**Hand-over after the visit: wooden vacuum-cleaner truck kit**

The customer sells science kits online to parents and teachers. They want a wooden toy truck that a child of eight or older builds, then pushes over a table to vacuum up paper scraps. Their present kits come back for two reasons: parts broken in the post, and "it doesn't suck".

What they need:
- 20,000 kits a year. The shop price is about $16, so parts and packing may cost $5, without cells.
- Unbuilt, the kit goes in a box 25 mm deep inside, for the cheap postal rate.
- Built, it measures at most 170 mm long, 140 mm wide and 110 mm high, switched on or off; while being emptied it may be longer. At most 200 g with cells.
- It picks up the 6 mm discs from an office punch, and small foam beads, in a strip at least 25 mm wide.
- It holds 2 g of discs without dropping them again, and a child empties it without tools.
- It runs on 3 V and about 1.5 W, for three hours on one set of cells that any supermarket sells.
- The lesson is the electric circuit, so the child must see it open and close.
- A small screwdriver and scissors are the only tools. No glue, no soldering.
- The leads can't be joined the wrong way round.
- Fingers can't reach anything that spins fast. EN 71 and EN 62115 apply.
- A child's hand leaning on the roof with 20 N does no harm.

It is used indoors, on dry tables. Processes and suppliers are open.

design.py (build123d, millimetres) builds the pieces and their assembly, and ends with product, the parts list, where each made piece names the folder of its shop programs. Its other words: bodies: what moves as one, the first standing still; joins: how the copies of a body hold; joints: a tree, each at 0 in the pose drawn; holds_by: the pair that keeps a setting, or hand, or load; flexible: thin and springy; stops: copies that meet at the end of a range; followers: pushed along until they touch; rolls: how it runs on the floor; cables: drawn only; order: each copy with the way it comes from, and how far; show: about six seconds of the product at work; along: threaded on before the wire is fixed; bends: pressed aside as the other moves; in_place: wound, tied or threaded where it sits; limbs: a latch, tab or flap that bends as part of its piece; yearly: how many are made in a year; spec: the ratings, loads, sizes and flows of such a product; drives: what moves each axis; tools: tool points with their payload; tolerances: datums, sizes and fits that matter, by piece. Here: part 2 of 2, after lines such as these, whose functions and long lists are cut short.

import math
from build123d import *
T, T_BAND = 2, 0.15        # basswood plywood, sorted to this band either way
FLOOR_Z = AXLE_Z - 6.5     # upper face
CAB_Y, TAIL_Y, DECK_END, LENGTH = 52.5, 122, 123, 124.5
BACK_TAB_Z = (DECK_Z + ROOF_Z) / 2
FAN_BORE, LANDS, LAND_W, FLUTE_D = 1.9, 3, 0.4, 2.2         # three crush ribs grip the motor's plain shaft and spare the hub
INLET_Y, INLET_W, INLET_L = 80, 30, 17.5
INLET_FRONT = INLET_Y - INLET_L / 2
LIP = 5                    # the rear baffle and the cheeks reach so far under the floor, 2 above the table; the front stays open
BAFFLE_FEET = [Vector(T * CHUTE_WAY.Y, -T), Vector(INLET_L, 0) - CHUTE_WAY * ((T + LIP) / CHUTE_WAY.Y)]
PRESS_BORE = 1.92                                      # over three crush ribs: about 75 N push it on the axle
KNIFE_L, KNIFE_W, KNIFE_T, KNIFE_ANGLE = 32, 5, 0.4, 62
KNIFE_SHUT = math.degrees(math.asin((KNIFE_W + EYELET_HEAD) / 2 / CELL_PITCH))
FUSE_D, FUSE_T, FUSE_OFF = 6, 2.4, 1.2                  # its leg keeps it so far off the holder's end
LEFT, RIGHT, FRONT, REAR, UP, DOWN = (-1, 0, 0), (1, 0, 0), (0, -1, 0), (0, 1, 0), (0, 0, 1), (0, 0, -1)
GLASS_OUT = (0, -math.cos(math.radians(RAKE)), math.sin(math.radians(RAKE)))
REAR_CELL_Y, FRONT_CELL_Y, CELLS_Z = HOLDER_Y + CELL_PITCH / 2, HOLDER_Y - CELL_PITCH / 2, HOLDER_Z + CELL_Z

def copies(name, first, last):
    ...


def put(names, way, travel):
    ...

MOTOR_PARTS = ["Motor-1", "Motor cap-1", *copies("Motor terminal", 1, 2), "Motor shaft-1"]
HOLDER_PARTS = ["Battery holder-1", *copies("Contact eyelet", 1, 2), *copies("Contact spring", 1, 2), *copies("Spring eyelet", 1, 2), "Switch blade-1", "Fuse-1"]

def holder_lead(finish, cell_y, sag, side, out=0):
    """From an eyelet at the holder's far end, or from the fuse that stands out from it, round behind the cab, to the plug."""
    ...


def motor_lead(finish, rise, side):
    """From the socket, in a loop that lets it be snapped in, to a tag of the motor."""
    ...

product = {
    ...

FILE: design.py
    # The wheels roll free and a hand pushes the truck
    "rolls": {"along": FRONT, "wheels": [["front axle.turn", "Wheel-1", "Wheel-2"], ["rear axle.turn", "Wheel-3", "Wheel-4"]]},
    # One rail: two AA alkaline cells in series, 3 V, 0.5 A running; a stall would draw 1.5 A, so a resettable fuse trips at 1 A.
    # Front cell's plus, fuse, red lead, motor, black lead, rear cell's minus; the blade closes the loop between the two cells and is the stop.
    # Both leads pass the keyed 3 A plug and socket, so the fan can only turn the way that its vanes lean for.
    "cables": [holder_lead("red plastic", FRONT_CELL_Y, 0, 1, FUSE_OFF + FUSE_T), holder_lead("black plastic", REAR_CELL_Y, 1.6, -1),
               motor_lead("red plastic", 0, 1), motor_lead("black plastic", 2.5, -1)],
    "order": [
        {"group": "fan unit", "steps": [
            {"put": MOTOR_PARTS},
            put(["Fan-1"], DOWN, 12),
            put(["Motor cradle-1"], FRONT, 25),
            {"put": copies("Cable tie", 1, 2), "in_place": "tied"},
            put(["Fan shelf-1"], DOWN, 15),
            put(copies("Long screw", 19, 20), DOWN, 10),
            put(["Motor shelf-1"], UP, 20),
            put(copies("Long screw", 21, 22), UP, 10),
            put(["Plenum wall-1"], FRONT, 10),
            put(["Long screw-27"], FRONT, 10),
            put(["Screen frame-1"], REAR, 10),
            put(["Filter screen-1"], REAR, 10),
            put(["Screen frame-2"], REAR, 10),
            put(copies("Long screw", 1, 2), REAR, 10)]},
        {"group": "chute", "steps": [
            {"put": ["Inlet cheek-1"]},
            put(copies("Inlet baffle", 1, 2), RIGHT, 10),
            put(copies("Long screw", 23, 24), LEFT, 10),
            put(["Inlet cheek-2"], RIGHT, 10),
            put(copies("Long screw", 25, 26), RIGHT, 10)]},
        {"group": "underside", "steps": [
            {"put": ["Floor-1"]},
            put(["@chute"], UP, 10),
            put(copies("Long screw", 9, 10), DOWN, 10)]},
        {"group": "power deck", "steps": [
            {"put": ["Deck rib-1"]},
            put(["Deck-1"], UP, 10),
            put(HOLDER_PARTS, UP, 15),
            put(copies("Long screw", 17, 18), UP, 20)]},
        {"put": ["Side wall-1"]},
        put(["@fan unit"], RIGHT, 20),
        put(["Front panel-1"], RIGHT, 75),
        put(copies("Long screw", 3, 5), LEFT, 10),
        put(["Tail flap-1"], RIGHT, 20),
        put(["Side wall-2"], RIGHT, 15),
        put(copies("Long screw", 6, 8), RIGHT, 10),
        put(["@underside"], DOWN, 30),
        put(copies("Long screw", 11, 14), DOWN, 10),
        {"put": ["Cab back-1"], "path": [[0, 3, 0], [0, 0, 50]]},
        put(copies("Short screw", 1, 2), REAR, 10),
        {"put": ["@power deck"], "path": [[0, 0, 4], [0, 5, 0], [0, 0, 30]]},
        put(copies("Long screw", 15, 16), UP, 10),
        {"put": ["Lead socket-1"], "path": [[0, -9, 0], [0, 0, 22]]},
        put(["Lead plug-1"], REAR, 10),
        put(["Roof-1"], UP, 10),
        put(copies("Short screw", 3, 4), UP, 10),
        put(["Windscreen-1"], GLASS_OUT, 10),
        put(copies("Short screw", 5, 6), GLASS_OUT, 10),
        put(copies("Axle", 1, 2), LEFT, 95),
        put(["Wheel-1", "Wheel-3"], LEFT, 15),
        put(["Wheel-2", "Wheel-4"], RIGHT, 15),
        put(copies("Cell", 1, 2), UP, 20),
    ],
    "show": [
        {"move": {"switch": KNIFE_ANGLE - KNIFE_SHUT}, "seconds": 0.8},
        {"move": {"fan": 3600, "roll": 150}, "seconds": 2.6, "steady": True},
        {"move": {"switch": 0}, "seconds": 0.7},
        {"move": {"tail flap": 90}, "seconds": 1},
        {"move": {"tail flap": 0}, "seconds": 0.9},
    ],
    "tools": [{"on": "Inlet baffle-2", "at": [0, INLET_FRONT + BAFFLE_FEET[1].X, FLOOR_Z - T - LIP], "payload_kg": 0.002}],
    "tolerances": {name: {"features": [{"at": [0, 0, 0], "d": bore, "size": [-0.045, 0.045]}]}      # over the crush ribs
                   for name, bore in (("Fan", FAN_BORE), ("Wheel", PRESS_BORE))},
    "spec": {
        "grams": 165,
        "volts": 3, "watts": 1.5, "run_hours": 3,
        "flows": [{"of": "air", "bar": 0.0008, "in": [0, INLET_Y, FLOOR_Z - T / 2], "out": [0, CAB_Y + T / 2, BACK_TAB_Z + T / 2]}],
    },
}
